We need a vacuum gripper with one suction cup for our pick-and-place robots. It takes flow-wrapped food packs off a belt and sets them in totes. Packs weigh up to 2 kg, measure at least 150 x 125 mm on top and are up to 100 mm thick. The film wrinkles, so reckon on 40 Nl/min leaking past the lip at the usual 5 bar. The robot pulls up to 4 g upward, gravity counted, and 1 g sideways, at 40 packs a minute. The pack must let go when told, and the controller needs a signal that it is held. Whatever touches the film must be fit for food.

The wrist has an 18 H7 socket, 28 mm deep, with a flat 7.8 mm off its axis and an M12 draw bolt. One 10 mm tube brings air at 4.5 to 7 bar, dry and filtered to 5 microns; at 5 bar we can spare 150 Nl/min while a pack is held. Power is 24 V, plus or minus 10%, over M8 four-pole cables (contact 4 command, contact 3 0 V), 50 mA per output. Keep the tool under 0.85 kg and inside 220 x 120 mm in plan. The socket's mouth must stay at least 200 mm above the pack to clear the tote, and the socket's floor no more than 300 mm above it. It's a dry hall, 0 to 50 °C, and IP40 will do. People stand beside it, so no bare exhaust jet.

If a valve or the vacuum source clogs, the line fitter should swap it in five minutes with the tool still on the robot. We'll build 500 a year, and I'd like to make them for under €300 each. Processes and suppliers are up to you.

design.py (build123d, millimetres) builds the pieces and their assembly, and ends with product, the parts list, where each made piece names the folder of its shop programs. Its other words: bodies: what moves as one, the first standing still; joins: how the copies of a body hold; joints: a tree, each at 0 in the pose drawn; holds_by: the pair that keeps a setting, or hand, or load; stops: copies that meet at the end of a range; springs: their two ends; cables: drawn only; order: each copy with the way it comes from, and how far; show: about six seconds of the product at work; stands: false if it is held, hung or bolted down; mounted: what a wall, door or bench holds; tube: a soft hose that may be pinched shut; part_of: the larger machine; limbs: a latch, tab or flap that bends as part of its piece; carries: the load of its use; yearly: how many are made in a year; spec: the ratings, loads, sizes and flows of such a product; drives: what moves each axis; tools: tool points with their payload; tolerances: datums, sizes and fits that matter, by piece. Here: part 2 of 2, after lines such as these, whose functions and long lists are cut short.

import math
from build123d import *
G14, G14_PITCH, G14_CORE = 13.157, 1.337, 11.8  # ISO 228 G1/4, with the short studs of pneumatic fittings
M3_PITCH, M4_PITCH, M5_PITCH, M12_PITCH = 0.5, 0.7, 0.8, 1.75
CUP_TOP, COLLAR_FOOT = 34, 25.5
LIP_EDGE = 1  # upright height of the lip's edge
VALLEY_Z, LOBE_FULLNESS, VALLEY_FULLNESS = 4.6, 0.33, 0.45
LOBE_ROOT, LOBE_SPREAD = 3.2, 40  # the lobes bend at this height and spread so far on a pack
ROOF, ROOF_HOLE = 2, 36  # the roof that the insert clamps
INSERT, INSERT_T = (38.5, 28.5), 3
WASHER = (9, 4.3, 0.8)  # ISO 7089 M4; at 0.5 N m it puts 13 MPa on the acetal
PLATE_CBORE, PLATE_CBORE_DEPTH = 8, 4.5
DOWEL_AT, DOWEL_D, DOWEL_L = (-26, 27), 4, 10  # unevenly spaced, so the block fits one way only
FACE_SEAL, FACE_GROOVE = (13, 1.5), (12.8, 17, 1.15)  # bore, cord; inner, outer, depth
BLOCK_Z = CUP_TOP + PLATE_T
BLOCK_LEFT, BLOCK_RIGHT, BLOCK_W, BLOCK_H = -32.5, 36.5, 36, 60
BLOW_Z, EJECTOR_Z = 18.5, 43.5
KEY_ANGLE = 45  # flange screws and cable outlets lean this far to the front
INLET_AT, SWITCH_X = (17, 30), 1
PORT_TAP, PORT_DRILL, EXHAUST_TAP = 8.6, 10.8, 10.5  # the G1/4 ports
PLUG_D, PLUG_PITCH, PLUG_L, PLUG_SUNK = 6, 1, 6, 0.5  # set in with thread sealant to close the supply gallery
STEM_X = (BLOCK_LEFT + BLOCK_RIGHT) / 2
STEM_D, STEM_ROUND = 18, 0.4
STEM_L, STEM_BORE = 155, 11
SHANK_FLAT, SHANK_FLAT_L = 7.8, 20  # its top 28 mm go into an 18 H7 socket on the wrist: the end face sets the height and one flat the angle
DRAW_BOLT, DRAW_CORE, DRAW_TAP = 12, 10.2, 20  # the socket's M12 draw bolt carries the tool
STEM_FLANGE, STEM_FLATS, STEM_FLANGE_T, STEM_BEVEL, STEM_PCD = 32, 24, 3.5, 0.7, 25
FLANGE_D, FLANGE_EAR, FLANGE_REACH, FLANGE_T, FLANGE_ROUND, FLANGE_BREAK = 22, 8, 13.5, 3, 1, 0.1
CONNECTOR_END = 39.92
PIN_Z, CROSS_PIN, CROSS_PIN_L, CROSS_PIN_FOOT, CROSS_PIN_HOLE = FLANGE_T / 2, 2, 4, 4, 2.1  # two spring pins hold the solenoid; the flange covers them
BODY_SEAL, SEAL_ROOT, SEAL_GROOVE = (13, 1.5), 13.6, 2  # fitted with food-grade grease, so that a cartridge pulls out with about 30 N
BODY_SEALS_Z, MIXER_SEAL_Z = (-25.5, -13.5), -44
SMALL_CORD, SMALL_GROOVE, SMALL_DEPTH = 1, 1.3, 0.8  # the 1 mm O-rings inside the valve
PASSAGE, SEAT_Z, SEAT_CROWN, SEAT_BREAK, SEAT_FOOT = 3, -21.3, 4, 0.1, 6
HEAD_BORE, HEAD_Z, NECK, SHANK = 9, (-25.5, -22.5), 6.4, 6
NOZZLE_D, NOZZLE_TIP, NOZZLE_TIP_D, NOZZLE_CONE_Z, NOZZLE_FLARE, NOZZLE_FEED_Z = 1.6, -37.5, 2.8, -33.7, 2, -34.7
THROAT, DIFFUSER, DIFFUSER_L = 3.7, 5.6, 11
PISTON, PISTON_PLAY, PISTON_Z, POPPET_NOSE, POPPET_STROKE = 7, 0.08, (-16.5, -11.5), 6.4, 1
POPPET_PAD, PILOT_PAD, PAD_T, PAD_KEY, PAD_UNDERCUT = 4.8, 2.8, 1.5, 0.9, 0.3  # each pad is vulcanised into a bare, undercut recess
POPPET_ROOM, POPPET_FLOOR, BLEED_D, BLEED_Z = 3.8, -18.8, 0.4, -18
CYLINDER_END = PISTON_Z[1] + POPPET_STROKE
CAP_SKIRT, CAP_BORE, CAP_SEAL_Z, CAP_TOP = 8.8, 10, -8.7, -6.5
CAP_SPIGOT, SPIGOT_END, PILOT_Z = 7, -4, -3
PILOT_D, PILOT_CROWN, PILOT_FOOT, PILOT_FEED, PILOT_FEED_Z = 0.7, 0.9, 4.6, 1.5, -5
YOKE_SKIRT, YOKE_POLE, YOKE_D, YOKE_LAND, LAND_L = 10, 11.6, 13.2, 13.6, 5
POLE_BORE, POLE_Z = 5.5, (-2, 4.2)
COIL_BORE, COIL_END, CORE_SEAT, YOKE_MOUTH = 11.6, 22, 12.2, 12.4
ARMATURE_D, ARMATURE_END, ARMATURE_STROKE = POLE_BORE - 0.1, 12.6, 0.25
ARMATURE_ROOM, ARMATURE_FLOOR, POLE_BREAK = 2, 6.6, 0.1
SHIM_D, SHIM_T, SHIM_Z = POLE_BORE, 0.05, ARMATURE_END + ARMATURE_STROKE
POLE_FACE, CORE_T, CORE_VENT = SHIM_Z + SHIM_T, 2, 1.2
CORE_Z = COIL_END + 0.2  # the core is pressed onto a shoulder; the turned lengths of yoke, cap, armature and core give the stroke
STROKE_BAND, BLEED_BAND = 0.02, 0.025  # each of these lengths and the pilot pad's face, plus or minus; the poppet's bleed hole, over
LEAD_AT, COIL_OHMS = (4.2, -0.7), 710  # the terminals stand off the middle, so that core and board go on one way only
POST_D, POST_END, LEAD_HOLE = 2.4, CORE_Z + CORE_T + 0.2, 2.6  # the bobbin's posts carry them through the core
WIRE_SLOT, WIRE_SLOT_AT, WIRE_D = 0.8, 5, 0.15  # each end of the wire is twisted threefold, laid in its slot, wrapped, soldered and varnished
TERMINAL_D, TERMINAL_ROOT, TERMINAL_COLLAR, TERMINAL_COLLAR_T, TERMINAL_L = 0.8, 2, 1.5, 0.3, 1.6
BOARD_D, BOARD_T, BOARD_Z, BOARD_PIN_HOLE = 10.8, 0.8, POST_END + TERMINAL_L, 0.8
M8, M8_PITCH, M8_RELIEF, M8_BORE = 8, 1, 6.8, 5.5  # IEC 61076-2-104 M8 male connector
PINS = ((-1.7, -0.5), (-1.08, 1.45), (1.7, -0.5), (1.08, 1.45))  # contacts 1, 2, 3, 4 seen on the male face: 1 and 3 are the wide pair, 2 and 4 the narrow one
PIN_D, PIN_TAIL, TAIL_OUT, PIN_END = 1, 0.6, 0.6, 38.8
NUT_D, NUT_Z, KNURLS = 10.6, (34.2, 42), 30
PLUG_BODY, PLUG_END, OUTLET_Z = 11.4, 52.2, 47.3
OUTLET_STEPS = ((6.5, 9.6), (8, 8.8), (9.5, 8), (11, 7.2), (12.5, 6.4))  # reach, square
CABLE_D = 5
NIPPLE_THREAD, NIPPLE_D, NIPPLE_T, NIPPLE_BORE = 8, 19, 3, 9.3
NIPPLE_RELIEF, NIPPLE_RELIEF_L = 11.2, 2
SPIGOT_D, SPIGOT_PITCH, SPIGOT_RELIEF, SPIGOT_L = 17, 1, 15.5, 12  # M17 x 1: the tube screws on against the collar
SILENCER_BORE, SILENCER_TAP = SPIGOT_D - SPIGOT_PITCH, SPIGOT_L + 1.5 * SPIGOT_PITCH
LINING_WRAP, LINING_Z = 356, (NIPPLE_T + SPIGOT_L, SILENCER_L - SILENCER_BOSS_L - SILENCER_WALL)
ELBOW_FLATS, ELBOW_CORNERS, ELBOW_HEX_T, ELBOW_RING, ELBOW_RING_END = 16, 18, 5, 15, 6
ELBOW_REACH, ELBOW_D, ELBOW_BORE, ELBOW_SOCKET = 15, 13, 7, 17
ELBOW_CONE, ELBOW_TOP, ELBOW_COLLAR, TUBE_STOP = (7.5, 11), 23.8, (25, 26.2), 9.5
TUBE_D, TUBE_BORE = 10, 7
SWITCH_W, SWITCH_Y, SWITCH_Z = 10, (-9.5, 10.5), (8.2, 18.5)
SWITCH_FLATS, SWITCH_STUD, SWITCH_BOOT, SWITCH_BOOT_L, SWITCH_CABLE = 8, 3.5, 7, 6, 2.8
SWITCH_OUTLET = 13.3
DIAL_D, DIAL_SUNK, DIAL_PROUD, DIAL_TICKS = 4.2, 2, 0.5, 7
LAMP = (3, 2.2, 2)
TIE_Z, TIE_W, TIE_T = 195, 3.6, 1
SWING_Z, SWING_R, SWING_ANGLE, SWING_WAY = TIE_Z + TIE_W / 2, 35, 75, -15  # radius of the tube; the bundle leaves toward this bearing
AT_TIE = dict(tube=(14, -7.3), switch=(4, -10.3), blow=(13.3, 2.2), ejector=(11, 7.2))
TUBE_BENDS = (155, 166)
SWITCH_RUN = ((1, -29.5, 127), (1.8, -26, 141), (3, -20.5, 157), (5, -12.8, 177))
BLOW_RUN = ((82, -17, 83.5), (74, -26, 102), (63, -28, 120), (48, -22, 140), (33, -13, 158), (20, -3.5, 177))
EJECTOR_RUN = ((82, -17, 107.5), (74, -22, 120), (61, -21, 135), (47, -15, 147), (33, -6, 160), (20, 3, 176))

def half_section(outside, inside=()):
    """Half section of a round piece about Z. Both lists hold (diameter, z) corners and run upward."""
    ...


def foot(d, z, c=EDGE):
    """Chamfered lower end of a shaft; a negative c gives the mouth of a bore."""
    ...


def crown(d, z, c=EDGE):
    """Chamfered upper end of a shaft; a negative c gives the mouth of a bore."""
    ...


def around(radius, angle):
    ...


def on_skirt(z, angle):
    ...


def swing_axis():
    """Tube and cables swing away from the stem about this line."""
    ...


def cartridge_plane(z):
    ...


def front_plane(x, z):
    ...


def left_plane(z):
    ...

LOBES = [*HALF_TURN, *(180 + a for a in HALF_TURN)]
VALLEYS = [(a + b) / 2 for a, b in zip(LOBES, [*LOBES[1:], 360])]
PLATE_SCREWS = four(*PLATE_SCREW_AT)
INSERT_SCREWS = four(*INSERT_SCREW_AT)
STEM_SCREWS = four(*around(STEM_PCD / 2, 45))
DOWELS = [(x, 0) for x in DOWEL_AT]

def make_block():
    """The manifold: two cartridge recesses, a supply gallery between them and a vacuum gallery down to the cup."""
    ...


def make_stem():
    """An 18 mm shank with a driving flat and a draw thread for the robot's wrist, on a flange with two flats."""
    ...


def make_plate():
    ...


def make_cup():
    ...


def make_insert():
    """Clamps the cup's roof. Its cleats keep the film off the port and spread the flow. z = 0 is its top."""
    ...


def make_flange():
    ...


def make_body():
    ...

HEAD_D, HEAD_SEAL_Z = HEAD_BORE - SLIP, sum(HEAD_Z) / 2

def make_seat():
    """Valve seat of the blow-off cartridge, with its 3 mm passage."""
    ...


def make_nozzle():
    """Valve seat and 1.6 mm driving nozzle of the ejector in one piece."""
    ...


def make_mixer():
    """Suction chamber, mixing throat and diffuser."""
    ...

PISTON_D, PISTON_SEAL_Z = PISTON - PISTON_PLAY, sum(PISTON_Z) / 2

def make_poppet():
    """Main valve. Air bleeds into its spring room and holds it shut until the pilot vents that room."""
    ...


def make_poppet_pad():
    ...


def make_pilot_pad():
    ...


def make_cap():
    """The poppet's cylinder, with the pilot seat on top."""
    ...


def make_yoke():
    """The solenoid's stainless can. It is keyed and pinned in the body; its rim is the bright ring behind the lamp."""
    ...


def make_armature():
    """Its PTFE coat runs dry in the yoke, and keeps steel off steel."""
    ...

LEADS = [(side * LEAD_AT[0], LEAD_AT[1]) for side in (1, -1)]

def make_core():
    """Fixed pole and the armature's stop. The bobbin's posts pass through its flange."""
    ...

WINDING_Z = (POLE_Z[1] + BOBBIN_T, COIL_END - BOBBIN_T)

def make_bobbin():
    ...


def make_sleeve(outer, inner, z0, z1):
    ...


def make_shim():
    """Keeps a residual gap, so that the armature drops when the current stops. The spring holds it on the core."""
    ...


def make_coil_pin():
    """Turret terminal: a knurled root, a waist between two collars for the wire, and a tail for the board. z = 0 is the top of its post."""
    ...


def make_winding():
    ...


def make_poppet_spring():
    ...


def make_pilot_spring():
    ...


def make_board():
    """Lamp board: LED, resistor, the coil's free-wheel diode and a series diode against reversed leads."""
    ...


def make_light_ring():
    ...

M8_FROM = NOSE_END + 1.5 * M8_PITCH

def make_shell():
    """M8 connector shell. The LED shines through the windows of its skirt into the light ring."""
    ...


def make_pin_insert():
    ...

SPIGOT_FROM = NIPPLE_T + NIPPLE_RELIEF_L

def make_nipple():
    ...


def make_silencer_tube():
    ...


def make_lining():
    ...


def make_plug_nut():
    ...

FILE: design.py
def make_plug():
    with BuildPart() as plug:
        revolve(half_section([
            *foot(M8_BORE - 0.2, M8_FROM - 0.4), (M8_BORE - 0.2, CONNECTOR_END), (M8 - 0.5, CONNECTOR_END), (M8 - 0.5, CONNECTOR_END + 0.6), (M8_BORE + 0.9, CONNECTOR_END + 0.6), (M8_BORE + 0.9, NUT_Z[1]),
            *foot(PLUG_BODY, NUT_Z[1], 0.4), *crown(PLUG_BODY, PLUG_END, 1)]), Axis.Z)
        for reach, square in OUTLET_STEPS:
            with BuildSketch(Plane.YZ):
                with Locations((0, OUTLET_Z)):
                    RectangleRounded(square, square, 1.2)
            extrude(amount=reach)
        with Locations(*[(x, y, M8_FROM) for x, y in PINS]):
            Hole(PIN_D / 2, depth=PIN_END - M8_FROM + 0.5)
    return plug.part


def make_elbow_stud():
    with BuildPart() as stud:
        with BuildSketch():
            RegularPolygon(ELBOW_FLATS / 2, 6, major_radius=False, rotation=30)
        extrude(amount=ELBOW_HEX_T)
        revolve(half_section([*foot(ELBOW_CORNERS, 0, 0.6), *crown(ELBOW_CORNERS, ELBOW_HEX_T, 1)]), Axis.Z, mode=Mode.INTERSECT)
        revolve(half_section([*foot(G14, -PORT_TAP + 2, 0.8), (G14, 0), (ELBOW_RING, 0), *crown(ELBOW_RING, ELBOW_RING_END, 0.5)]), Axis.Z)
        Hole(ELBOW_BORE / 2)
    return stud.part


def make_elbow():
    upright = Plane((0, 0, ELBOW_REACH), x_dir=(1, 0, 0), z_dir=(0, 1, 0))
    with BuildPart() as elbow:
        revolve(half_section([(ELBOW_D, ELBOW_RING_END), (ELBOW_D, ELBOW_REACH)]), Axis.Z)
        with Locations(upright):
            Sphere(ELBOW_D / 2 + 0.1)
        revolve(upright * half_section([
            (ELBOW_D + 0.1, 0), (ELBOW_D + 0.1, ELBOW_CONE[0]), (ELBOW_SOCKET, ELBOW_CONE[1]), *crown(ELBOW_SOCKET, ELBOW_TOP, 0.6), (ELBOW_D, ELBOW_TOP), (ELBOW_D, ELBOW_COLLAR[0]),
            *foot(ELBOW_SOCKET - 0.5, ELBOW_COLLAR[0]), *crown(ELBOW_SOCKET - 0.5, ELBOW_COLLAR[1])]), Axis(upright.origin, upright.z_dir))
        revolve(half_section([(ELBOW_BORE - 0.2, 0), (ELBOW_BORE - 0.2, ELBOW_REACH)]), Axis.Z, mode=Mode.SUBTRACT)
        revolve(upright * half_section([(ELBOW_BORE, -ELBOW_BORE / 2), (ELBOW_BORE, TUBE_STOP), (TUBE_D, TUBE_STOP), (TUBE_D, ELBOW_COLLAR[1])]), Axis(upright.origin, upright.z_dir), mode=Mode.SUBTRACT)
    return elbow.part


def make_switch_stud():
    with BuildPart() as stud:
        with BuildSketch():
            RegularPolygon(SWITCH_FLATS / 2, 6, major_radius=False, rotation=30)
        extrude(amount=SWITCH_Z[0])
        revolve(half_section([*foot(5, -SWITCH_STUD, 0.4), (5, 0)]), Axis.Z)
        Hole(1)
    return stud.part


def make_switch_lamp():
    with BuildPart() as lamp:
        with Locations((0, SWITCH_Y[0], SWITCH_Z[1])):
            Box(*LAMP, align=(Align.CENTER, Align.MIN, Align.MAX))
        with Locations((0, SWITCH_Y[0] + LAMP[1], SWITCH_Z[1] - LAMP[2])):  # its foot inside the case
            Box(LAMP[0] + 2, 2, 2)
    return lamp.part


def make_switch():
    lamp = make_switch_lamp()
    with BuildPart() as case:
        with Locations((0, sum(SWITCH_Y) / 2, sum(SWITCH_Z) / 2)):
            Box(SWITCH_W, SWITCH_Y[1] - SWITCH_Y[0], SWITCH_Z[1] - SWITCH_Z[0])
        fillet(case.edges(), 0.6)
        outlet = Plane((0, SWITCH_Y[1], SWITCH_OUTLET), x_dir=(1, 0, 0), z_dir=(0, 1, 0))
        revolve(outlet * half_section([(SWITCH_BOOT + 0.4, 0), *crown(SWITCH_BOOT, SWITCH_BOOT_L, 0.7)]), Axis(outlet.origin, outlet.z_dir))
        add(lamp, mode=Mode.SUBTRACT)
        with Locations((0, 0, SWITCH_Z[1])):
            Hole(DIAL_D / 2 + 0.05, depth=DIAL_SUNK)
            with PolarLocations(DIAL_D / 2 + 1.2, DIAL_TICKS, 170, 200, endpoint=True):
                Box(1, 0.5, 0.4, mode=Mode.SUBTRACT)
    return case.part


def make_dial():
    with BuildPart() as dial:
        revolve(half_section([(DIAL_D, SWITCH_Z[1] - DIAL_SUNK), *crown(DIAL_D, SWITCH_Z[1] + DIAL_PROUD, 0.2)]), Axis.Z)
        with Locations((0, 0, SWITCH_Z[1] + DIAL_PROUD)):
            Box(0.7, DIAL_D - 1, 1.6, mode=Mode.SUBTRACT)
    return dial.part


ELBOW_AXIS = (INLET_AT[0], -BLOCK_W / 2 - ELBOW_REACH)


def make_air_tube():
    """In the product's frame: it rises from the elbow's stop to the stem, and swings away above the tie."""
    level = BLOCK_Z + INLET_AT[1]
    mouth, tied = (*ELBOW_AXIS, level + ELBOW_COLLAR[1] + 1), (*AT_TIE["tube"], TIE_Z - TIE_W)
    with BuildSketch() as wall:
        Circle(TUBE_D / 2)
        Circle(TUBE_BORE / 2, mode=Mode.SUBTRACT)
    with BuildPart() as tube:
        with BuildLine() as run:
            Bezier(mouth, (*ELBOW_AXIS, TUBE_BENDS[0]), (*AT_TIE["tube"], TUBE_BENDS[1]), tied)
        sweep(Pos(mouth) * wall.sketch, path=run.line)
        extrude(Pos(mouth) * wall.sketch, amount=level + TUBE_STOP - mouth[2])
        extrude(Pos(tied) * wall.sketch, amount=SWING_Z - tied[2])
        revolve(Pos(*AT_TIE["tube"], SWING_Z) * wall.sketch, swing_axis(), SWING_ANGLE)
    return tube.part


def make_tie():
    bundle = [((STEM_X, 0), STEM_D), (AT_TIE["tube"], TUBE_D), (AT_TIE["switch"], SWITCH_CABLE), (AT_TIE["blow"], CABLE_D), (AT_TIE["ejector"], CABLE_D)]
    with BuildPart() as tie:
        for grow, mode in ((TIE_T, Mode.ADD), (0.02, Mode.SUBTRACT)):
            with BuildSketch():
                for at, d in bundle:
                    with Locations(at):
                        Circle(d / 2 + grow)
                make_hull()
            extrude(amount=TIE_W / 2, both=True, mode=mode)
            if mode == Mode.ADD:
                with Locations((STEM_X, STEM_D / 2 + 2)):
                    Box(5, 4, TIE_W + 2)
    return tie.part


def make_o_ring(bore, cord):
    with BuildPart() as ring:
        Torus((bore + cord) / 2, cord / 2)
    return ring.part


def make_screw(d, length, head, height, key):
    """Socket screw; z = 0 is under its head."""
    with BuildPart() as screw:
        revolve(half_section([*foot(d, -length, 0.12 * d), (d, 0), (head, 0), *crown(head, height, 0.1 * d)]), Axis.Z)
        with BuildSketch(Plane.XY.offset(height)):
            RegularPolygon(key / 2, 6, major_radius=False)
        extrude(amount=-0.55 * height, mode=Mode.SUBTRACT)
    return screw.part


def make_button_screw(d, length, head, height, key):
    """Button head screw; z = 0 is under its head."""
    with BuildPart() as screw:
        revolve(half_section([*foot(d, -length, 0.12 * d), (d, 0), (head, 0), (head, 0.15 * height), (0.9 * head, 0.4 * height), (0.7 * head, 0.75 * height), (0.41 * head, height)]), Axis.Z)
        with BuildSketch(Plane.XY.offset(height)):
            RegularPolygon(key / 2, 6, major_radius=False)
        extrude(amount=-0.6 * height, mode=Mode.SUBTRACT)
    return screw.part


def make_washer():
    return make_sleeve(WASHER[0], WASHER[1], 0, WASHER[2])


def make_cross_pin():
    """Slotted spring pin, as fitted."""
    with BuildPart() as pin:
        revolve(half_section([*foot(CROSS_PIN, 0, 0.2), *crown(CROSS_PIN, CROSS_PIN_L, 0.2)], [(0.6 * CROSS_PIN, z) for z in (0, CROSS_PIN_L)]), Axis.Z)
        Box(0.1, CROSS_PIN, CROSS_PIN_L, align=(Align.CENTER, Align.MIN, Align.MIN), mode=Mode.SUBTRACT)
    return pin.part


def make_gallery_plug():
    with BuildPart() as plug:
        revolve(half_section([*foot(PLUG_D, -PLUG_L, 0.6), (PLUG_D, 0)]), Axis.Z)
        with BuildSketch():
            RegularPolygon(1.5, 6, major_radius=False)
        extrude(amount=-2.3, mode=Mode.SUBTRACT)
    return plug.part


def make_dowel():
    with BuildPart() as dowel:
        revolve(half_section([*foot(DOWEL_D, 0, 0.4), *crown(DOWEL_D, DOWEL_L, 0.4)]), Axis.Z)
    return dowel.part


# ---------------------------------------------------------------- places
CARTRIDGES = [cartridge_plane(BLOCK_Z + z).location for z in (EJECTOR_Z, BLOW_Z)]
EJECTOR, BLOW_OFF = CARTRIDGES
SILENCER = left_plane(BLOCK_Z + EJECTOR_Z).location
ELBOW = front_plane(INLET_AT[0], BLOCK_Z + INLET_AT[1]).location
SWITCH = front_plane(SWITCH_X, BLOCK_Z + EJECTOR_Z).location
STEM = Pos(STEM_X, 0, BLOCK_Z + BLOCK_H)
FROM_BELOW = Rot(180, 0, 0)

if __name__ == "__main__":
    flange, body, poppet, cap, yoke, armature, core, bobbin = make_flange(), make_body(), make_poppet(), make_cap(), make_yoke(), make_armature(), make_core(), make_bobbin()
    poppet_pad, pilot_pad, poppet_spring, pilot_spring, winding = make_poppet_pad(), make_pilot_pad(), make_poppet_spring(), make_pilot_spring(), make_winding()
    shim, board, light_ring, shell, pin_insert, plug, plug_nut = make_shim(), make_board(), make_light_ring(), make_shell(), make_pin_insert(), make_plug(), make_plug_nut()
    body_seal, head_seal, cap_seal, piston_seal = make_o_ring(*BODY_SEAL), *(make_o_ring(bore - 2 * SMALL_CORD, SMALL_CORD) for bore in (HEAD_BORE, CAP_BORE, PISTON))
    m4x10, m4x12, m3x10, dowel = make_screw(4, 10, 7, 4, 3), make_screw(4, 12, 7, 4, 3), make_screw(3, 10, 5.5, 3, 2.5), make_dowel()
    button, washer, cross_pin, coil_pin = make_button_screw(4, 10, 7.6, 2.2, 2.5), make_washer(), make_cross_pin(), make_coil_pin()
    assembly = Compound(children=[
        Pos(0, 0, BLOCK_Z) * make_block(),  # Block-1
        Pos(INLET_AT[0], 0, BLOCK_Z + PLUG_SUNK) * FROM_BELOW * make_gallery_plug(),  # Gallery plug-1
        STEM * make_stem(),  # Stem-1
        *[STEM * Pos(x, y, STEM_FLANGE_T) * m3x10 for x, y in STEM_SCREWS],  # Stem screw
        Pos(0, 0, CUP_TOP) * make_plate(),  # Cup plate-1
        *[Pos(x, y, BLOCK_Z - DOWEL_L / 2) * dowel for x, y in DOWELS],  # Dowel
        Pos(0, 0, BLOCK_Z - FACE_GROOVE[2] / 2) * make_o_ring(*FACE_SEAL),  # Face seal-1
        *[Pos(x, y, CUP_TOP + PLATE_CBORE_DEPTH) * FROM_BELOW * m4x12 for x, y in PLATE_SCREWS],  # Plate screw
        Pos(0, 0, 0) * make_cup(),  # Cup-1
        Pos(0, 0, CUP_TOP - ROOF) * make_insert(),  # Cup insert-1
        *[Pos(x, y, CUP_TOP - ROOF - INSERT_T) * FROM_BELOW * washer for x, y in INSERT_SCREWS],  # Insert washer
        *[Pos(x, y, CUP_TOP - ROOF - INSERT_T - WASHER[2]) * FROM_BELOW * button for x, y in INSERT_SCREWS],  # Insert screw
        *[at * body for at in CARTRIDGES],  # Cartridge body
        *[at * Pos(0, 0, z) * body_seal for at in CARTRIDGES for z in BODY_SEALS_Z],  # Cartridge seal
        EJECTOR * Pos(0, 0, MIXER_SEAL_Z) * body_seal,  # Cartridge seal-5
        EJECTOR * make_nozzle(),  # Nozzle-1
        EJECTOR * Rot(0, 0, -KEY_ANGLE) * make_mixer(),  # Mixer-1
        BLOW_OFF * make_seat(),  # Blow-off seat-1
        *[at * Pos(0, 0, HEAD_SEAL_Z) * head_seal for at in CARTRIDGES],  # Seat seal
        *[at * poppet for at in CARTRIDGES],  # Poppet
        *[at * poppet_pad for at in CARTRIDGES],  # Poppet pad
        *[at * Pos(0, 0, PISTON_SEAL_Z) * piston_seal for at in CARTRIDGES],  # Piston seal
        *[at * Pos(0, 0, POPPET_FLOOR) * poppet_spring for at in CARTRIDGES],  # Poppet spring
        *[at * cap for at in CARTRIDGES],  # Pilot cap
        *[at * Pos(0, 0, CAP_SEAL_Z) * cap_seal for at in CARTRIDGES],  # Cap seal
        *[at * yoke for at in CARTRIDGES],  # Yoke
        *[at * Rot(0, 0, turn) * Pos(CROSS_PIN_FOOT, 0, PIN_Z) * Rot(0, 90, 0) * cross_pin for at in CARTRIDGES for turn in (0, 180)],  # Cross pin
        *[at * armature for at in CARTRIDGES],  # Armature
        *[at * pilot_pad for at in CARTRIDGES],  # Pilot pad
        *[at * Pos(0, 0, ARMATURE_FLOOR) * pilot_spring for at in CARTRIDGES],  # Pilot spring
        *[at * bobbin for at in CARTRIDGES],  # Bobbin
        *[at * winding for at in CARTRIDGES],  # Solenoid winding
        *[at * Pos(0, 0, SHIM_Z) * shim for at in CARTRIDGES],  # Residual shim
        *[at * core for at in CARTRIDGES],  # Core
        *[at * Pos(x, y, POST_END) * coil_pin for at in CARTRIDGES for x, y in LEADS],  # Coil pin
        *[at * Pos(0, 0, BOARD_Z) * board for at in CARTRIDGES],  # Lamp board
        *[at * light_ring for at in CARTRIDGES],  # Light ring
        *[at * shell for at in CARTRIDGES],  # Connector shell
        *[at * pin_insert for at in CARTRIDGES],  # Pin insert
        *[at * flange for at in CARTRIDGES],  # Retaining flange
        *[at * Pos(FLANGE_REACH, 0, FLANGE_T) * m4x10 for at in CARTRIDGES],  # Flange screw
        *[at * plug for at in CARTRIDGES],  # M8 plug
        *[at * plug_nut for at in CARTRIDGES],  # M8 plug nut
        SILENCER * make_nipple(),  # Silencer nipple-1
        SILENCER * make_silencer_tube(),  # Silencer tube-1
        SILENCER * make_lining(),  # Silencer lining-1
        ELBOW * make_elbow_stud(),  # Elbow stud-1
        ELBOW * make_elbow(),  # Elbow-1
        Pos(0, 0, 0) * make_air_tube(),  # Air tube-1
        SWITCH * make_switch_stud(),  # Switch stud-1
        SWITCH * make_switch(),  # Vacuum switch-1
        SWITCH * make_switch_lamp(),  # Switch lamp-1
        SWITCH * make_dial(),  # Switch dial-1
        Pos(0, 0, TIE_Z) * make_tie(),  # Cable tie-1
    ])


def spot(place, x=0, y=0, z=0):
    """A point of a placed piece, in the product's frame."""
    return [round(v, 3) for v in (place * Pos(x, y, z)).position]


def thread(male, d, pitch, start, end):
    return {"male": male, "d": d, "pitch": pitch, "from": list(start), "to": list(end)}


def axial(male, d, pitch, z0, z1):
    return thread(male, d, pitch, (0, 0, z0), (0, 0, z1))


def made(folder, material, finish, **more):
    return {"folder": folder, "material": material, "finish": finish, **more}


def stroke_length(datum, face):
    """A length that sets the armature's stroke, between two faces given by (diameter, z)."""
    return {"datums": [[0, datum[0] / 2, datum[1]]], "features": [{"at": [0, face[0] / 2, face[1]], "place": STROKE_BAND}]}


def put(*copies, way=None, travel=None, **more):
    return {"put": list(copies), **({"from": list(way), "travel": travel} if way else {}), **more}


UP, DOWN, RIGHT, LEFT, FRONT = (0, 0, 1), (0, 0, -1), (1, 0, 0), (-1, 0, 0), (0, -1, 0)
OUTLET_WAY = [0, *around(1, 90 + KEY_ANGLE)]
VALVES = (("vacuum", 1, EJECTOR, "Nozzle-1"), ("blow-off", 2, BLOW_OFF, "Blow-off seat-1"))
ALUMINIUM, BRASS, POLYAMIDE = "aluminium 6061-T6", "brass C360", "PA6-GF30"
SWITCH_UNIT = "miniature electronic vacuum switch, swivel M5 stud with captive seal, 0 to -1 bar, 24 V 30 mA, PNP, with LED and cable ending in an M8 4-pole male plug"
ELBOW_UNIT = "push-in swivel elbow G1/4 for 10 mm tube, with captive seal"
PLUG_UNIT = "M8 4-pole angled female plug 30 V 3 A, moulded on its cable"


def cartridge_steps(n, seat):
    """One cartridge, built aside: seat and solenoid go into the body from the connector end."""
    # The mixer is pressed on while the body is still open: a hollow mandrel backs the nozzle's head round its seat, and takes the 2 kN.
    mixer = [put("Mixer-1", way=LEFT, travel=12), put("Cartridge seal-5", way=LEFT, travel=30)] if n == 1 else []
    return [
        {"group": f"armature {n}", "steps": [put(f"Armature-{n}"), put(f"Pilot pad-{n}", in_place="poured")]},
        {"group": f"coil {n}", "steps": [put(f"Bobbin-{n}"), put(f"Coil pin-{2 * n - 1}", f"Coil pin-{2 * n}", way=RIGHT, travel=5), put(f"Solenoid winding-{n}", in_place="wound")]},
        {"group": f"board {n}", "steps": [put(f"Pin insert-{n}"), put(f"Lamp board-{n}", way=LEFT, travel=5)]},
        {"group": f"connector {n}", "steps": [put(f"Connector shell-{n}"), put(f"Light ring-{n}", way=LEFT, travel=10)]},
        {"group": f"poppet {n}", "steps": [put(f"Poppet-{n}"), put(f"Poppet pad-{n}", in_place="poured"), put(f"Piston seal-{n}", way=RIGHT, travel=6)]},
        # The board drops onto the coil's terminals and is soldered from above, in the yoke's open mouth; the valve is tried before the shell closes it.
        {"group": f"solenoid {n}", "steps": [
            put(f"Yoke-{n}"), put(f"Pilot cap-{n}", way=LEFT, travel=8), put(f"Cap seal-{n}", way=LEFT, travel=12), put(f"@armature {n}", way=RIGHT, travel=35),
            put(f"Pilot spring-{n}", way=RIGHT, travel=25), put(f"@coil {n}", way=RIGHT, travel=28), put(f"Residual shim-{n}", way=RIGHT, travel=20),
            put(f"Core-{n}", way=RIGHT, travel=20), put(f"@board {n}", way=RIGHT, travel=10), put(f"@connector {n}", way=RIGHT, travel=16),
            put(f"Poppet spring-{n}", way=LEFT, travel=10), put(f"@poppet {n}", way=LEFT, travel=12)]},
        {"group": f"seat {n}", "steps": [put(seat), put(f"Seat seal-{n}", way=RIGHT, travel=6)]},
        {"group": f"cartridge {n}", "steps": [
            put(f"Cartridge body-{n}"), put(f"Cartridge seal-{2 * n}", way=LEFT, travel=28), put(f"Cartridge seal-{2 * n - 1}", way=LEFT, travel=16),
            put(f"@seat {n}", way=RIGHT, travel=70), *mixer, put(f"@solenoid {n}", way=RIGHT, travel=52),
            put(f"Cross pin-{2 * n - 1}", way=OUTLET_WAY, travel=8), put(f"Cross pin-{2 * n}", way=[-v for v in OUTLET_WAY], travel=8)]},
        put(f"@cartridge {n}", way=RIGHT, travel=75), put(f"Retaining flange-{n}", way=RIGHT, travel=45), put(f"Flange screw-{n}", way=RIGHT, travel=15)]


def swung(name, angle):
    """Place and direction of the tube or a cable, so far round its swing."""
    axis = swing_axis()
    place = axis.position + (Vector(*AT_TIE[name], SWING_Z) - axis.position).rotate(Axis((0, 0, 0), axis.direction), angle)
    return [[round(v, 3) for v in vector] for vector in (place, Vector(UP).rotate(Axis((0, 0, 0), axis.direction), angle))]


def rising(start, way, run, name):
    """A cable from its outlet up to the tie, and away from the stem."""
    return [["frame", start, way], *(["frame", list(p)] for p in run), ["frame", [*AT_TIE[name], TIE_Z - TIE_W / 2], list(UP)], *(["frame", *swung(name, SWING_ANGLE * k / 3)] for k in range(4))]


def wire_end(at, x, y):
    """An end of the coil's wire, from the winding up its post's slot to the terminal's waist."""
    slot, waist = (math.copysign(v, x) for v in (WIRE_SLOT_AT + WIRE_D, LEAD_AT[0] + TERMINAL_D / 2))
    return [*(["frame", spot(at, slot, y, z), list(RIGHT)] for z in (WINDING_Z[1], POST_END)), ["frame", spot(at, waist, y, POST_END + TERMINAL_L / 2 + 0.2)]]


def lobe_limb(k):
    """A lobe of the lip, which spreads on the pack, bending between its two valleys."""
    a, b, tip = on_skirt(VALLEY_Z, VALLEYS[k - 1]), on_skirt(VALLEY_Z, VALLEYS[k]), on_skirt(0, LOBES[k])
    corners = [[pick(p.X for p in (a, b, tip)), pick(p.Y for p in (a, b, tip)), z] for pick, z in ((min, -1), (max, LOBE_ROOT))]
    return {"name": f"lobe {k + 1}", "of": "Cup-1", "box": corners, "at": [*list(on_skirt(LOBE_ROOT + LIP_EDGE / 2, LOBES[k]))[:2], LOBE_ROOT], "axis": list((a - b).normalized()), "range": [0, LOBE_SPREAD]}


def lip(angle):
    return {f"lobe {k + 1}": angle for k in range(len(LOBES))}


# The exhaust is followed into the felt's bore; from there it seeps through the felt to the tube's holes.
AIR_IN, AIR_OUT, CUP_PORT = swung("tube", SWING_ANGLE - 4)[0], spot(SILENCER, z=LINING_Z[1] - 1), [0, 0, CUP_TOP - ROOF - 1]

product = {
    "name": "Single-cup vacuum gripper for bags, with ejector and blow-off cartridges",
    "yearly": 500,
    "part_of": "pick-and-place robot",
    "stands": False,
    "mounted": ["Stem-1"],
    "pieces": {
        "Block": made("block", ALUMINIUM, "aluminium"),
        "Stem": made("stem", ALUMINIUM, "polished aluminium", threads=[axial(False, DRAW_BOLT, M12_PITCH, STEM_L, STEM_L - DRAW_TAP)]),
        "Cup plate": made("cup_plate", ALUMINIUM, "aluminium"),
        "Cup": made("cup", "silicone", "#2f88ec plastic"),  # translucent food-grade silicone, paler where it is thin
        "Cup insert": made("cup_insert", "acetal (POM)", "white plastic"),
        "Retaining flange": made("retaining_flange", ALUMINIUM, "#e0701a anodised aluminium"),
        "Cartridge body": made("cartridge_body", POLYAMIDE, "black plastic"),
        "Nozzle": made("nozzle", BRASS, "nickel"),
        "Mixer": made("mixer", ALUMINIUM, "aluminium"),
        "Blow-off seat": made("blow_off_seat", BRASS, "nickel"),
        "Poppet": made("poppet", BRASS, "nickel"),
        "Poppet pad": made("poppet_pad", "rubber NBR", "black rubber"),  # 90 Shore A
        "Poppet spring": made("poppet_spring", "stainless steel 304", "stainless steel"),
        "Pilot cap": made("pilot_cap", ALUMINIUM, "aluminium"),
        "Yoke": made("yoke", "stainless steel 430", "stainless steel"),  # annealed solenoid grade 430FR, since the pilot air passes through it
        "Armature": made("armature", "stainless steel 430", "dark grey paint"),  # annealed solenoid grade 430FR, coated with PTFE
        "Pilot pad": made("pilot_pad", "rubber NBR", "black rubber"),  # 90 Shore A, so that the seat sinks in only 0.04
        "Pilot spring": made("pilot_spring", "stainless steel 304", "stainless steel"),
        "Bobbin": made("bobbin", "PBT-GF30", "white plastic"),
        "Core": made("core", "stainless steel 430", "stainless steel"),  # annealed solenoid grade 430FR
        "Residual shim": made("residual_shim", "PET", "white plastic"),
        "Lamp board": made("lamp_board", "FR4", "green plastic"),
        "Light ring": made("light_ring", "PC", "#ffb000 plastic"),  # translucent amber
        "Connector shell": made("connector_shell", BRASS, "nickel", threads=[axial(True, M8, M8_PITCH, CONNECTOR_END, M8_FROM)]),
        "Silencer nipple": made("silencer_nipple", ALUMINIUM, "aluminium", threads=[axial(True, G14, G14_PITCH, -NIPPLE_THREAD, -NIPPLE_RELIEF_L), axial(True, SPIGOT_D, SPIGOT_PITCH, LINING_Z[0], SPIGOT_FROM)]),
        "Silencer tube": made("silencer_tube", POLYAMIDE, "black plastic", threads=[axial(False, SPIGOT_D, SPIGOT_PITCH, NIPPLE_T, NIPPLE_T + SILENCER_TAP)]),
        "Silencer lining": made("silencer_lining", "felt", "grey felt"),
        "Solenoid winding": {"bought": "electromagnet coil 24 V 0.8 W, 4900 turns of 0.067 enamelled copper wire", "material": "copper", "finish": "copper", "grams": 4.6},  # only the wire is bought; it is wound on the bobbin
        "Coil pin": {"bought": "turret solder terminal 0.8 mm, knurled, tinned brass", "material": BRASS, "finish": "tin", "grams": 0.03},
        "Pin insert": {"bought": "M8 4-pin male connector insert with solder tails, 30 V 3 A", "material": "PA6", "finish": "black plastic", "grams": 0.5},
        "M8 plug": {"bought": PLUG_UNIT, "material": "TPU", "finish": "black plastic", "grams": 4},
        "M8 plug nut": {"bought": PLUG_UNIT, "material": BRASS, "finish": "nickel", "grams": 2.8, "threads": [axial(False, M8, M8_PITCH, NUT_Z[0], CONNECTOR_END)]},
        "Elbow stud": {"bought": ELBOW_UNIT, "material": BRASS, "finish": "nickel", "grams": 15, "threads": [axial(True, G14, G14_PITCH, 0, -PORT_TAP + 2)]},
        "Elbow": {"bought": ELBOW_UNIT, "material": POLYAMIDE, "finish": "black plastic", "grams": 7},
        "Air tube": {"bought": "polyurethane air tube 10 x 7, translucent blue, 10 bar", "material": "TPU", "finish": "clear #4048e0 plastic", "grams": 6.5, "tube": TUBE_D},
        "Switch stud": {"bought": SWITCH_UNIT, "material": BRASS, "finish": "nickel", "grams": 3.5, "threads": [axial(True, 5, M5_PITCH, 0, -SWITCH_STUD)]},
        "Vacuum switch": {"bought": SWITCH_UNIT, "material": "PC", "finish": "black plastic", "grams": 3},
        "Switch lamp": {"bought": SWITCH_UNIT, "material": "PC", "finish": "#ff2030 plastic", "grams": 0.1},
        "Switch dial": {"bought": SWITCH_UNIT, "material": "PC", "finish": "dark grey plastic", "grams": 0.1},
        "Cable tie": {"bought": "cable tie 3.6 mm", "material": "PA6", "finish": "black plastic", "grams": 0.5},
        "Cartridge seal": {"bought": "ORING 13x1.5", "material": "rubber NBR"},
        "Face seal": {"bought": "ORING 13x1.5", "material": "rubber NBR"},
        "Seat seal": {"bought": "ORING 7x1", "material": "rubber NBR"},
        "Cap seal": {"bought": "ORING 8x1", "material": "rubber NBR"},
        "Piston seal": {"bought": "ORING 5x1", "material": "rubber NBR"},
        "Gallery plug": {"bought": "ISO4026 M6x6", "finish": "stainless steel"},
        "Dowel": {"bought": "ISO2338 4x10", "finish": "stainless steel"},
        "Cross pin": {"bought": "spring pin ISO 8752, 2 x 4", "material": "stainless spring steel 301", "finish": "stainless steel", "grams": 0.06},
        "Insert washer": {"bought": "ISO7089 M4", "finish": "stainless steel"},
        # The robot shakes the tool at every pick: all screws and the silencer nipple's G1/4 thread are set with medium thread locker.
        # The silencer tube's thread is wrapped with PTFE tape instead, so that the tube comes off by hand when the felt clogs.
        "Stem screw": {"bought": "ISO4762 M3x10", "finish": "stainless steel"},
        "Plate screw": {"bought": "ISO4762 M4x12", "finish": "stainless steel"},
        "Insert screw": {"bought": "ISO7380 M4x10", "finish": "stainless steel"},
        "Flange screw": {"bought": "ISO4762 M4x10", "finish": "stainless steel"},
    },
    "tolerances": {
        "Yoke": stroke_length(((COIL_BORE + CORE_SEAT) / 2, CORE_Z), ((CAP_SPIGOT + YOKE_SKIRT) / 2, CAP_TOP)),
        "Pilot cap": stroke_length(((CAP_SPIGOT + YOKE_SKIRT) / 2, CAP_TOP), ((PILOT_D + PILOT_CROWN) / 2, PILOT_Z)),
        "Armature": stroke_length(((PILOT_PAD + ARMATURE_D) / 2, PILOT_Z), ((ARMATURE_ROOM + ARMATURE_D) / 2, ARMATURE_END)),
        "Core": stroke_length((COIL_BORE, CORE_Z), ((CORE_VENT + POLE_BORE) / 2, POLE_FACE)),
        "Poppet": {"features": [{"at": [(POPPET_ROOM + POPPET_NOSE) / 4, 0, BLEED_Z], "d": BLEED_D, "size": [0, BLEED_BAND]}]},
        "Stem": {"features": [{"at": [0, STEM_D / 2, STEM_L - SHANK_FLAT_L / 2], "size": "h7"}]},  # for the wrist's 18 H7 socket
    },
    "bodies": {
        "frame": ["Block-1"],
        **{f"{name} poppet": [f"Poppet-{n}", f"Poppet pad-{n}", f"Piston seal-{n}"] for name, n, _, _ in VALVES},
        **{f"{name} armature": [f"Armature-{n}", f"Pilot pad-{n}"] for name, n, _, _ in VALVES},
        "dial": ["Switch dial-1"],
    },
    "joins": [
        *(join for _, n, _, seat in VALVES for join in (
            [seat, f"Cartridge body-{n}", "press"], [f"Pilot cap-{n}", f"Yoke-{n}", "press"], [f"Core-{n}", f"Yoke-{n}", "press"], [f"Connector shell-{n}", f"Yoke-{n}", "press"],
            [f"Pin insert-{n}", f"Connector shell-{n}", "glue"], [f"Lamp board-{n}", f"Pin insert-{n}", "solder"], [f"Solenoid winding-{n}", f"Bobbin-{n}", "linked"],
            [f"Poppet pad-{n}", f"Poppet-{n}", "overmould"], [f"Pilot pad-{n}", f"Armature-{n}", "overmould"], [f"Bobbin-{n}", f"Yoke-{n}", "glue"])),
        *(join for _, n, _, _ in VALVES for k in (2 * n - 1, 2 * n) for join in (
            [f"Cross pin-{k}", f"Yoke-{n}", "press"], [f"Coil pin-{k}", f"Bobbin-{n}", "press"], [f"Lamp board-{n}", f"Coil pin-{k}", "solder"])),
        ["Mixer-1", "Nozzle-1", "press"], ["Cable tie-1", "Stem-1", "tie"],
        ["Air tube-1", "Elbow-1", "press"],  # the elbow's grab ring and O-ring hold and seal it, and its collar lets it go
        *([f"Dowel-{n}", "Block-1", "press"] for n in (1, 2)),
    ],
    "joints": [
        *(joint for name, n, at, _ in VALVES for joint in (
            {"name": f"{name} pilot", "type": "slide", "on": "frame", "moves": f"{name} armature", "at": spot(at, z=POLE_Z[0]), "axis": RIGHT, "range": [0, ARMATURE_STROKE]},
            {"name": f"{name} valve", "type": "slide", "on": "frame", "moves": f"{name} poppet", "at": spot(at, z=PISTON_SEAL_Z), "axis": RIGHT, "range": [0, POPPET_STROKE], "holds_by": "load"})),
        {"name": "set point", "type": "hinge", "on": "frame", "moves": "dial", "at": spot(SWITCH, z=SWITCH_Z[1]), "axis": FRONT, "range": [-100, 100], "holds_by": ["Switch dial-1", "Vacuum switch-1"]},  # the trimmer's own friction
    ],
    "limbs": [lobe_limb(k) for k in range(len(LOBES))],
    "stops": [stop for name, n, _, seat in VALVES for stop in (
        {"joint": f"{name} pilot", "at": 0, "between": [f"Pilot pad-{n}", f"Pilot cap-{n}"]}, {"joint": f"{name} pilot", "at": ARMATURE_STROKE, "between": [f"Armature-{n}", f"Residual shim-{n}"]},
        {"joint": f"{name} valve", "at": 0, "between": [f"Poppet pad-{n}", seat]}, {"joint": f"{name} valve", "at": POPPET_STROKE, "between": [f"Poppet-{n}", f"Pilot cap-{n}"]})],
    "springs": [spring for name, n, at, _ in VALVES for spring in (
        {"copy": f"Poppet spring-{n}", "from": [f"{name} poppet", spot(at, z=POPPET_FLOOR)], "to": ["frame", spot(at, z=CYLINDER_END)]},
        {"copy": f"Pilot spring-{n}", "from": [f"{name} armature", spot(at, z=ARMATURE_FLOOR)], "to": ["frame", spot(at, z=SHIM_Z)]})],
    # Each coil has 163 ampere-turns and pulls 2.3 N across the open gap, or 1.2 N when hot and at 21.6 V, against 0.67 N of spring less 0.2 N of air.
    # With the longest stroke and the armature down on its metal stop, the hot coil still pulls 0.64 N. The spring holds the pilot seat shut against the 0.45 N of 7 bar.
    "drives": [{"joint": f"{name} pilot", "by": [f"Solenoid winding-{n}", f"Armature-{n}"], "rated": 1.2, "peak": 2.3, "speed": 80, "brake": False} for name, n, _, _ in VALVES],

    "tools": [{"on": "Cup-1", "at": [0, 0, 0], "payload_kg": 2}],
    # One rail: 24 V DC from the robot's controller, 0.1 A in all; its stop circuit cuts the rail, both valves spring shut and a held pack drops.
    # Vacuum coil and blow-off coil, 33 mA and 2 mA of lamp each: a digital output, the M8 cable, contacts 4 (black, +) and 3 (blue, 0 V), the lamp board, the bobbin's two terminals.
    # Contacts 1 and 2 are free, so a port with 24 V standing on contact 1 does no harm.
    # Vacuum switch, 30 mA: 24 V, 0 V and a PNP signal to a digital input, in its own three-core cable with an M8 plug, contacts 1, 3 and 4.
    "cables": [
        *({"d": CABLE_D, "finish": "black rubber", "through": rising(spot(at, OUTLET_STEPS[-1][0], 0, OUTLET_Z), OUTLET_WAY, run, name)} for at, run, name in ((EJECTOR, EJECTOR_RUN, "ejector"), (BLOW_OFF, BLOW_RUN, "blow"))),
        {"d": SWITCH_CABLE, "finish": "black rubber", "through": rising(spot(SWITCH, 0, SWITCH_Y[1] + SWITCH_BOOT_L, SWITCH_OUTLET), list(UP), SWITCH_RUN, "switch")},
        *({"d": WIRE_D, "finish": "copper", "through": wire_end(at, x, y)} for at in CARTRIDGES for x, y in LEADS),
    ],
    "order": [
        put("Block-1"), put("Gallery plug-1", way=DOWN, travel=10), put("Dowel-1", "Dowel-2", way=DOWN, travel=10),
        *cartridge_steps(1, "Nozzle-1"), *cartridge_steps(2, "Blow-off seat-1"),
        put("Silencer nipple-1", way=LEFT, travel=12),
        {"group": "silencer", "steps": [put("Silencer tube-1"), put("Silencer lining-1", way=RIGHT, travel=62)]},
        put("@silencer", way=LEFT, travel=15),
        put("Switch stud-1", "Vacuum switch-1", "Switch lamp-1", "Switch dial-1", way=FRONT, travel=10), put("Elbow stud-1", "Elbow-1", way=FRONT, travel=12),
        {"group": "plate", "steps": [put("Cup plate-1"), put("Face seal-1", way=UP, travel=5)]},
        put("@plate", way=DOWN, travel=10), put(*(f"Plate screw-{n}" for n in range(1, 5)), way=DOWN, travel=20),
        put("Cup-1", way=DOWN, travel=10), put("Cup insert-1", way=DOWN, travel=35),
        *(put(*(f"Insert {part}-{n}" for n in range(1, 5)), way=DOWN, travel=40) for part in ("washer", "screw")),
        put("Stem-1", way=UP, travel=10), put(*(f"Stem screw-{n}" for n in range(1, 5)), way=UP, travel=15),
        *(put(f"M8 plug-{n}", f"M8 plug nut-{n}", way=RIGHT, travel=10) for n in (1, 2)),
        put("Air tube-1", way=UP, travel=20), put("Cable tie-1", in_place="tied"),
    ],
    "show": [
        {"move": {"set point": 60}, "seconds": 0.6},
        {"move": lip(LOBE_SPREAD / 2), "seconds": 0.7},
        {"light": True, "move": {"vacuum pilot": ARMATURE_STROKE}, "seconds": 0.3},
        {"light": True, "move": {"vacuum valve": POPPET_STROKE, **lip(LOBE_SPREAD)}, "seconds": 0.8},
        {"light": True, "seconds": 1.2},
        {"move": {"vacuum pilot": 0, "vacuum valve": 0}, "seconds": 0.4},
        {"move": {"blow-off pilot": ARMATURE_STROKE}, "seconds": 0.3},
        {"move": {"blow-off valve": POPPET_STROKE, **lip(0)}, "seconds": 0.8},
        {"light": False, "move": {"blow-off pilot": 0, "blow-off valve": 0, "set point": 0}, "seconds": 0.7},
    ],
    "carries": [{"on": ["Cup insert-1"], "newtons": 80}],  # a 2 kg pack at 4 g
    "spec": {
        "grams": 700,
        "volts": 24, "watts": 2.5, "ip": 40,
        "mates": [["Stem-1", "M12"], ["Block-1", "G1/4"], ["Silencer nipple-1", "G1/4"], ["Connector shell-1", "M8x1"], ["Connector shell-2", "M8x1"]],
        "loads": [{"in": f"Cartridge body-{n}", "bar": 7} for n in (1, 2)],
        "flows": [
            {"of": "air", "bar": 7, "in": AIR_IN, "out": AIR_OUT, "open": {"vacuum valve": POPPET_STROKE}, "shut": {"vacuum valve": 0}, "bore": NOZZLE_D},
            {"of": "air", "bar": 7, "in": AIR_IN, "out": CUP_PORT, "open": {"blow-off valve": POPPET_STROKE}, "shut": {"blow-off valve": 0}, "bore": PASSAGE},
            {"of": "air", "bar": 0.85, "in": CUP_PORT, "out": AIR_OUT, "bore": THROAT},
        ],
    },
}
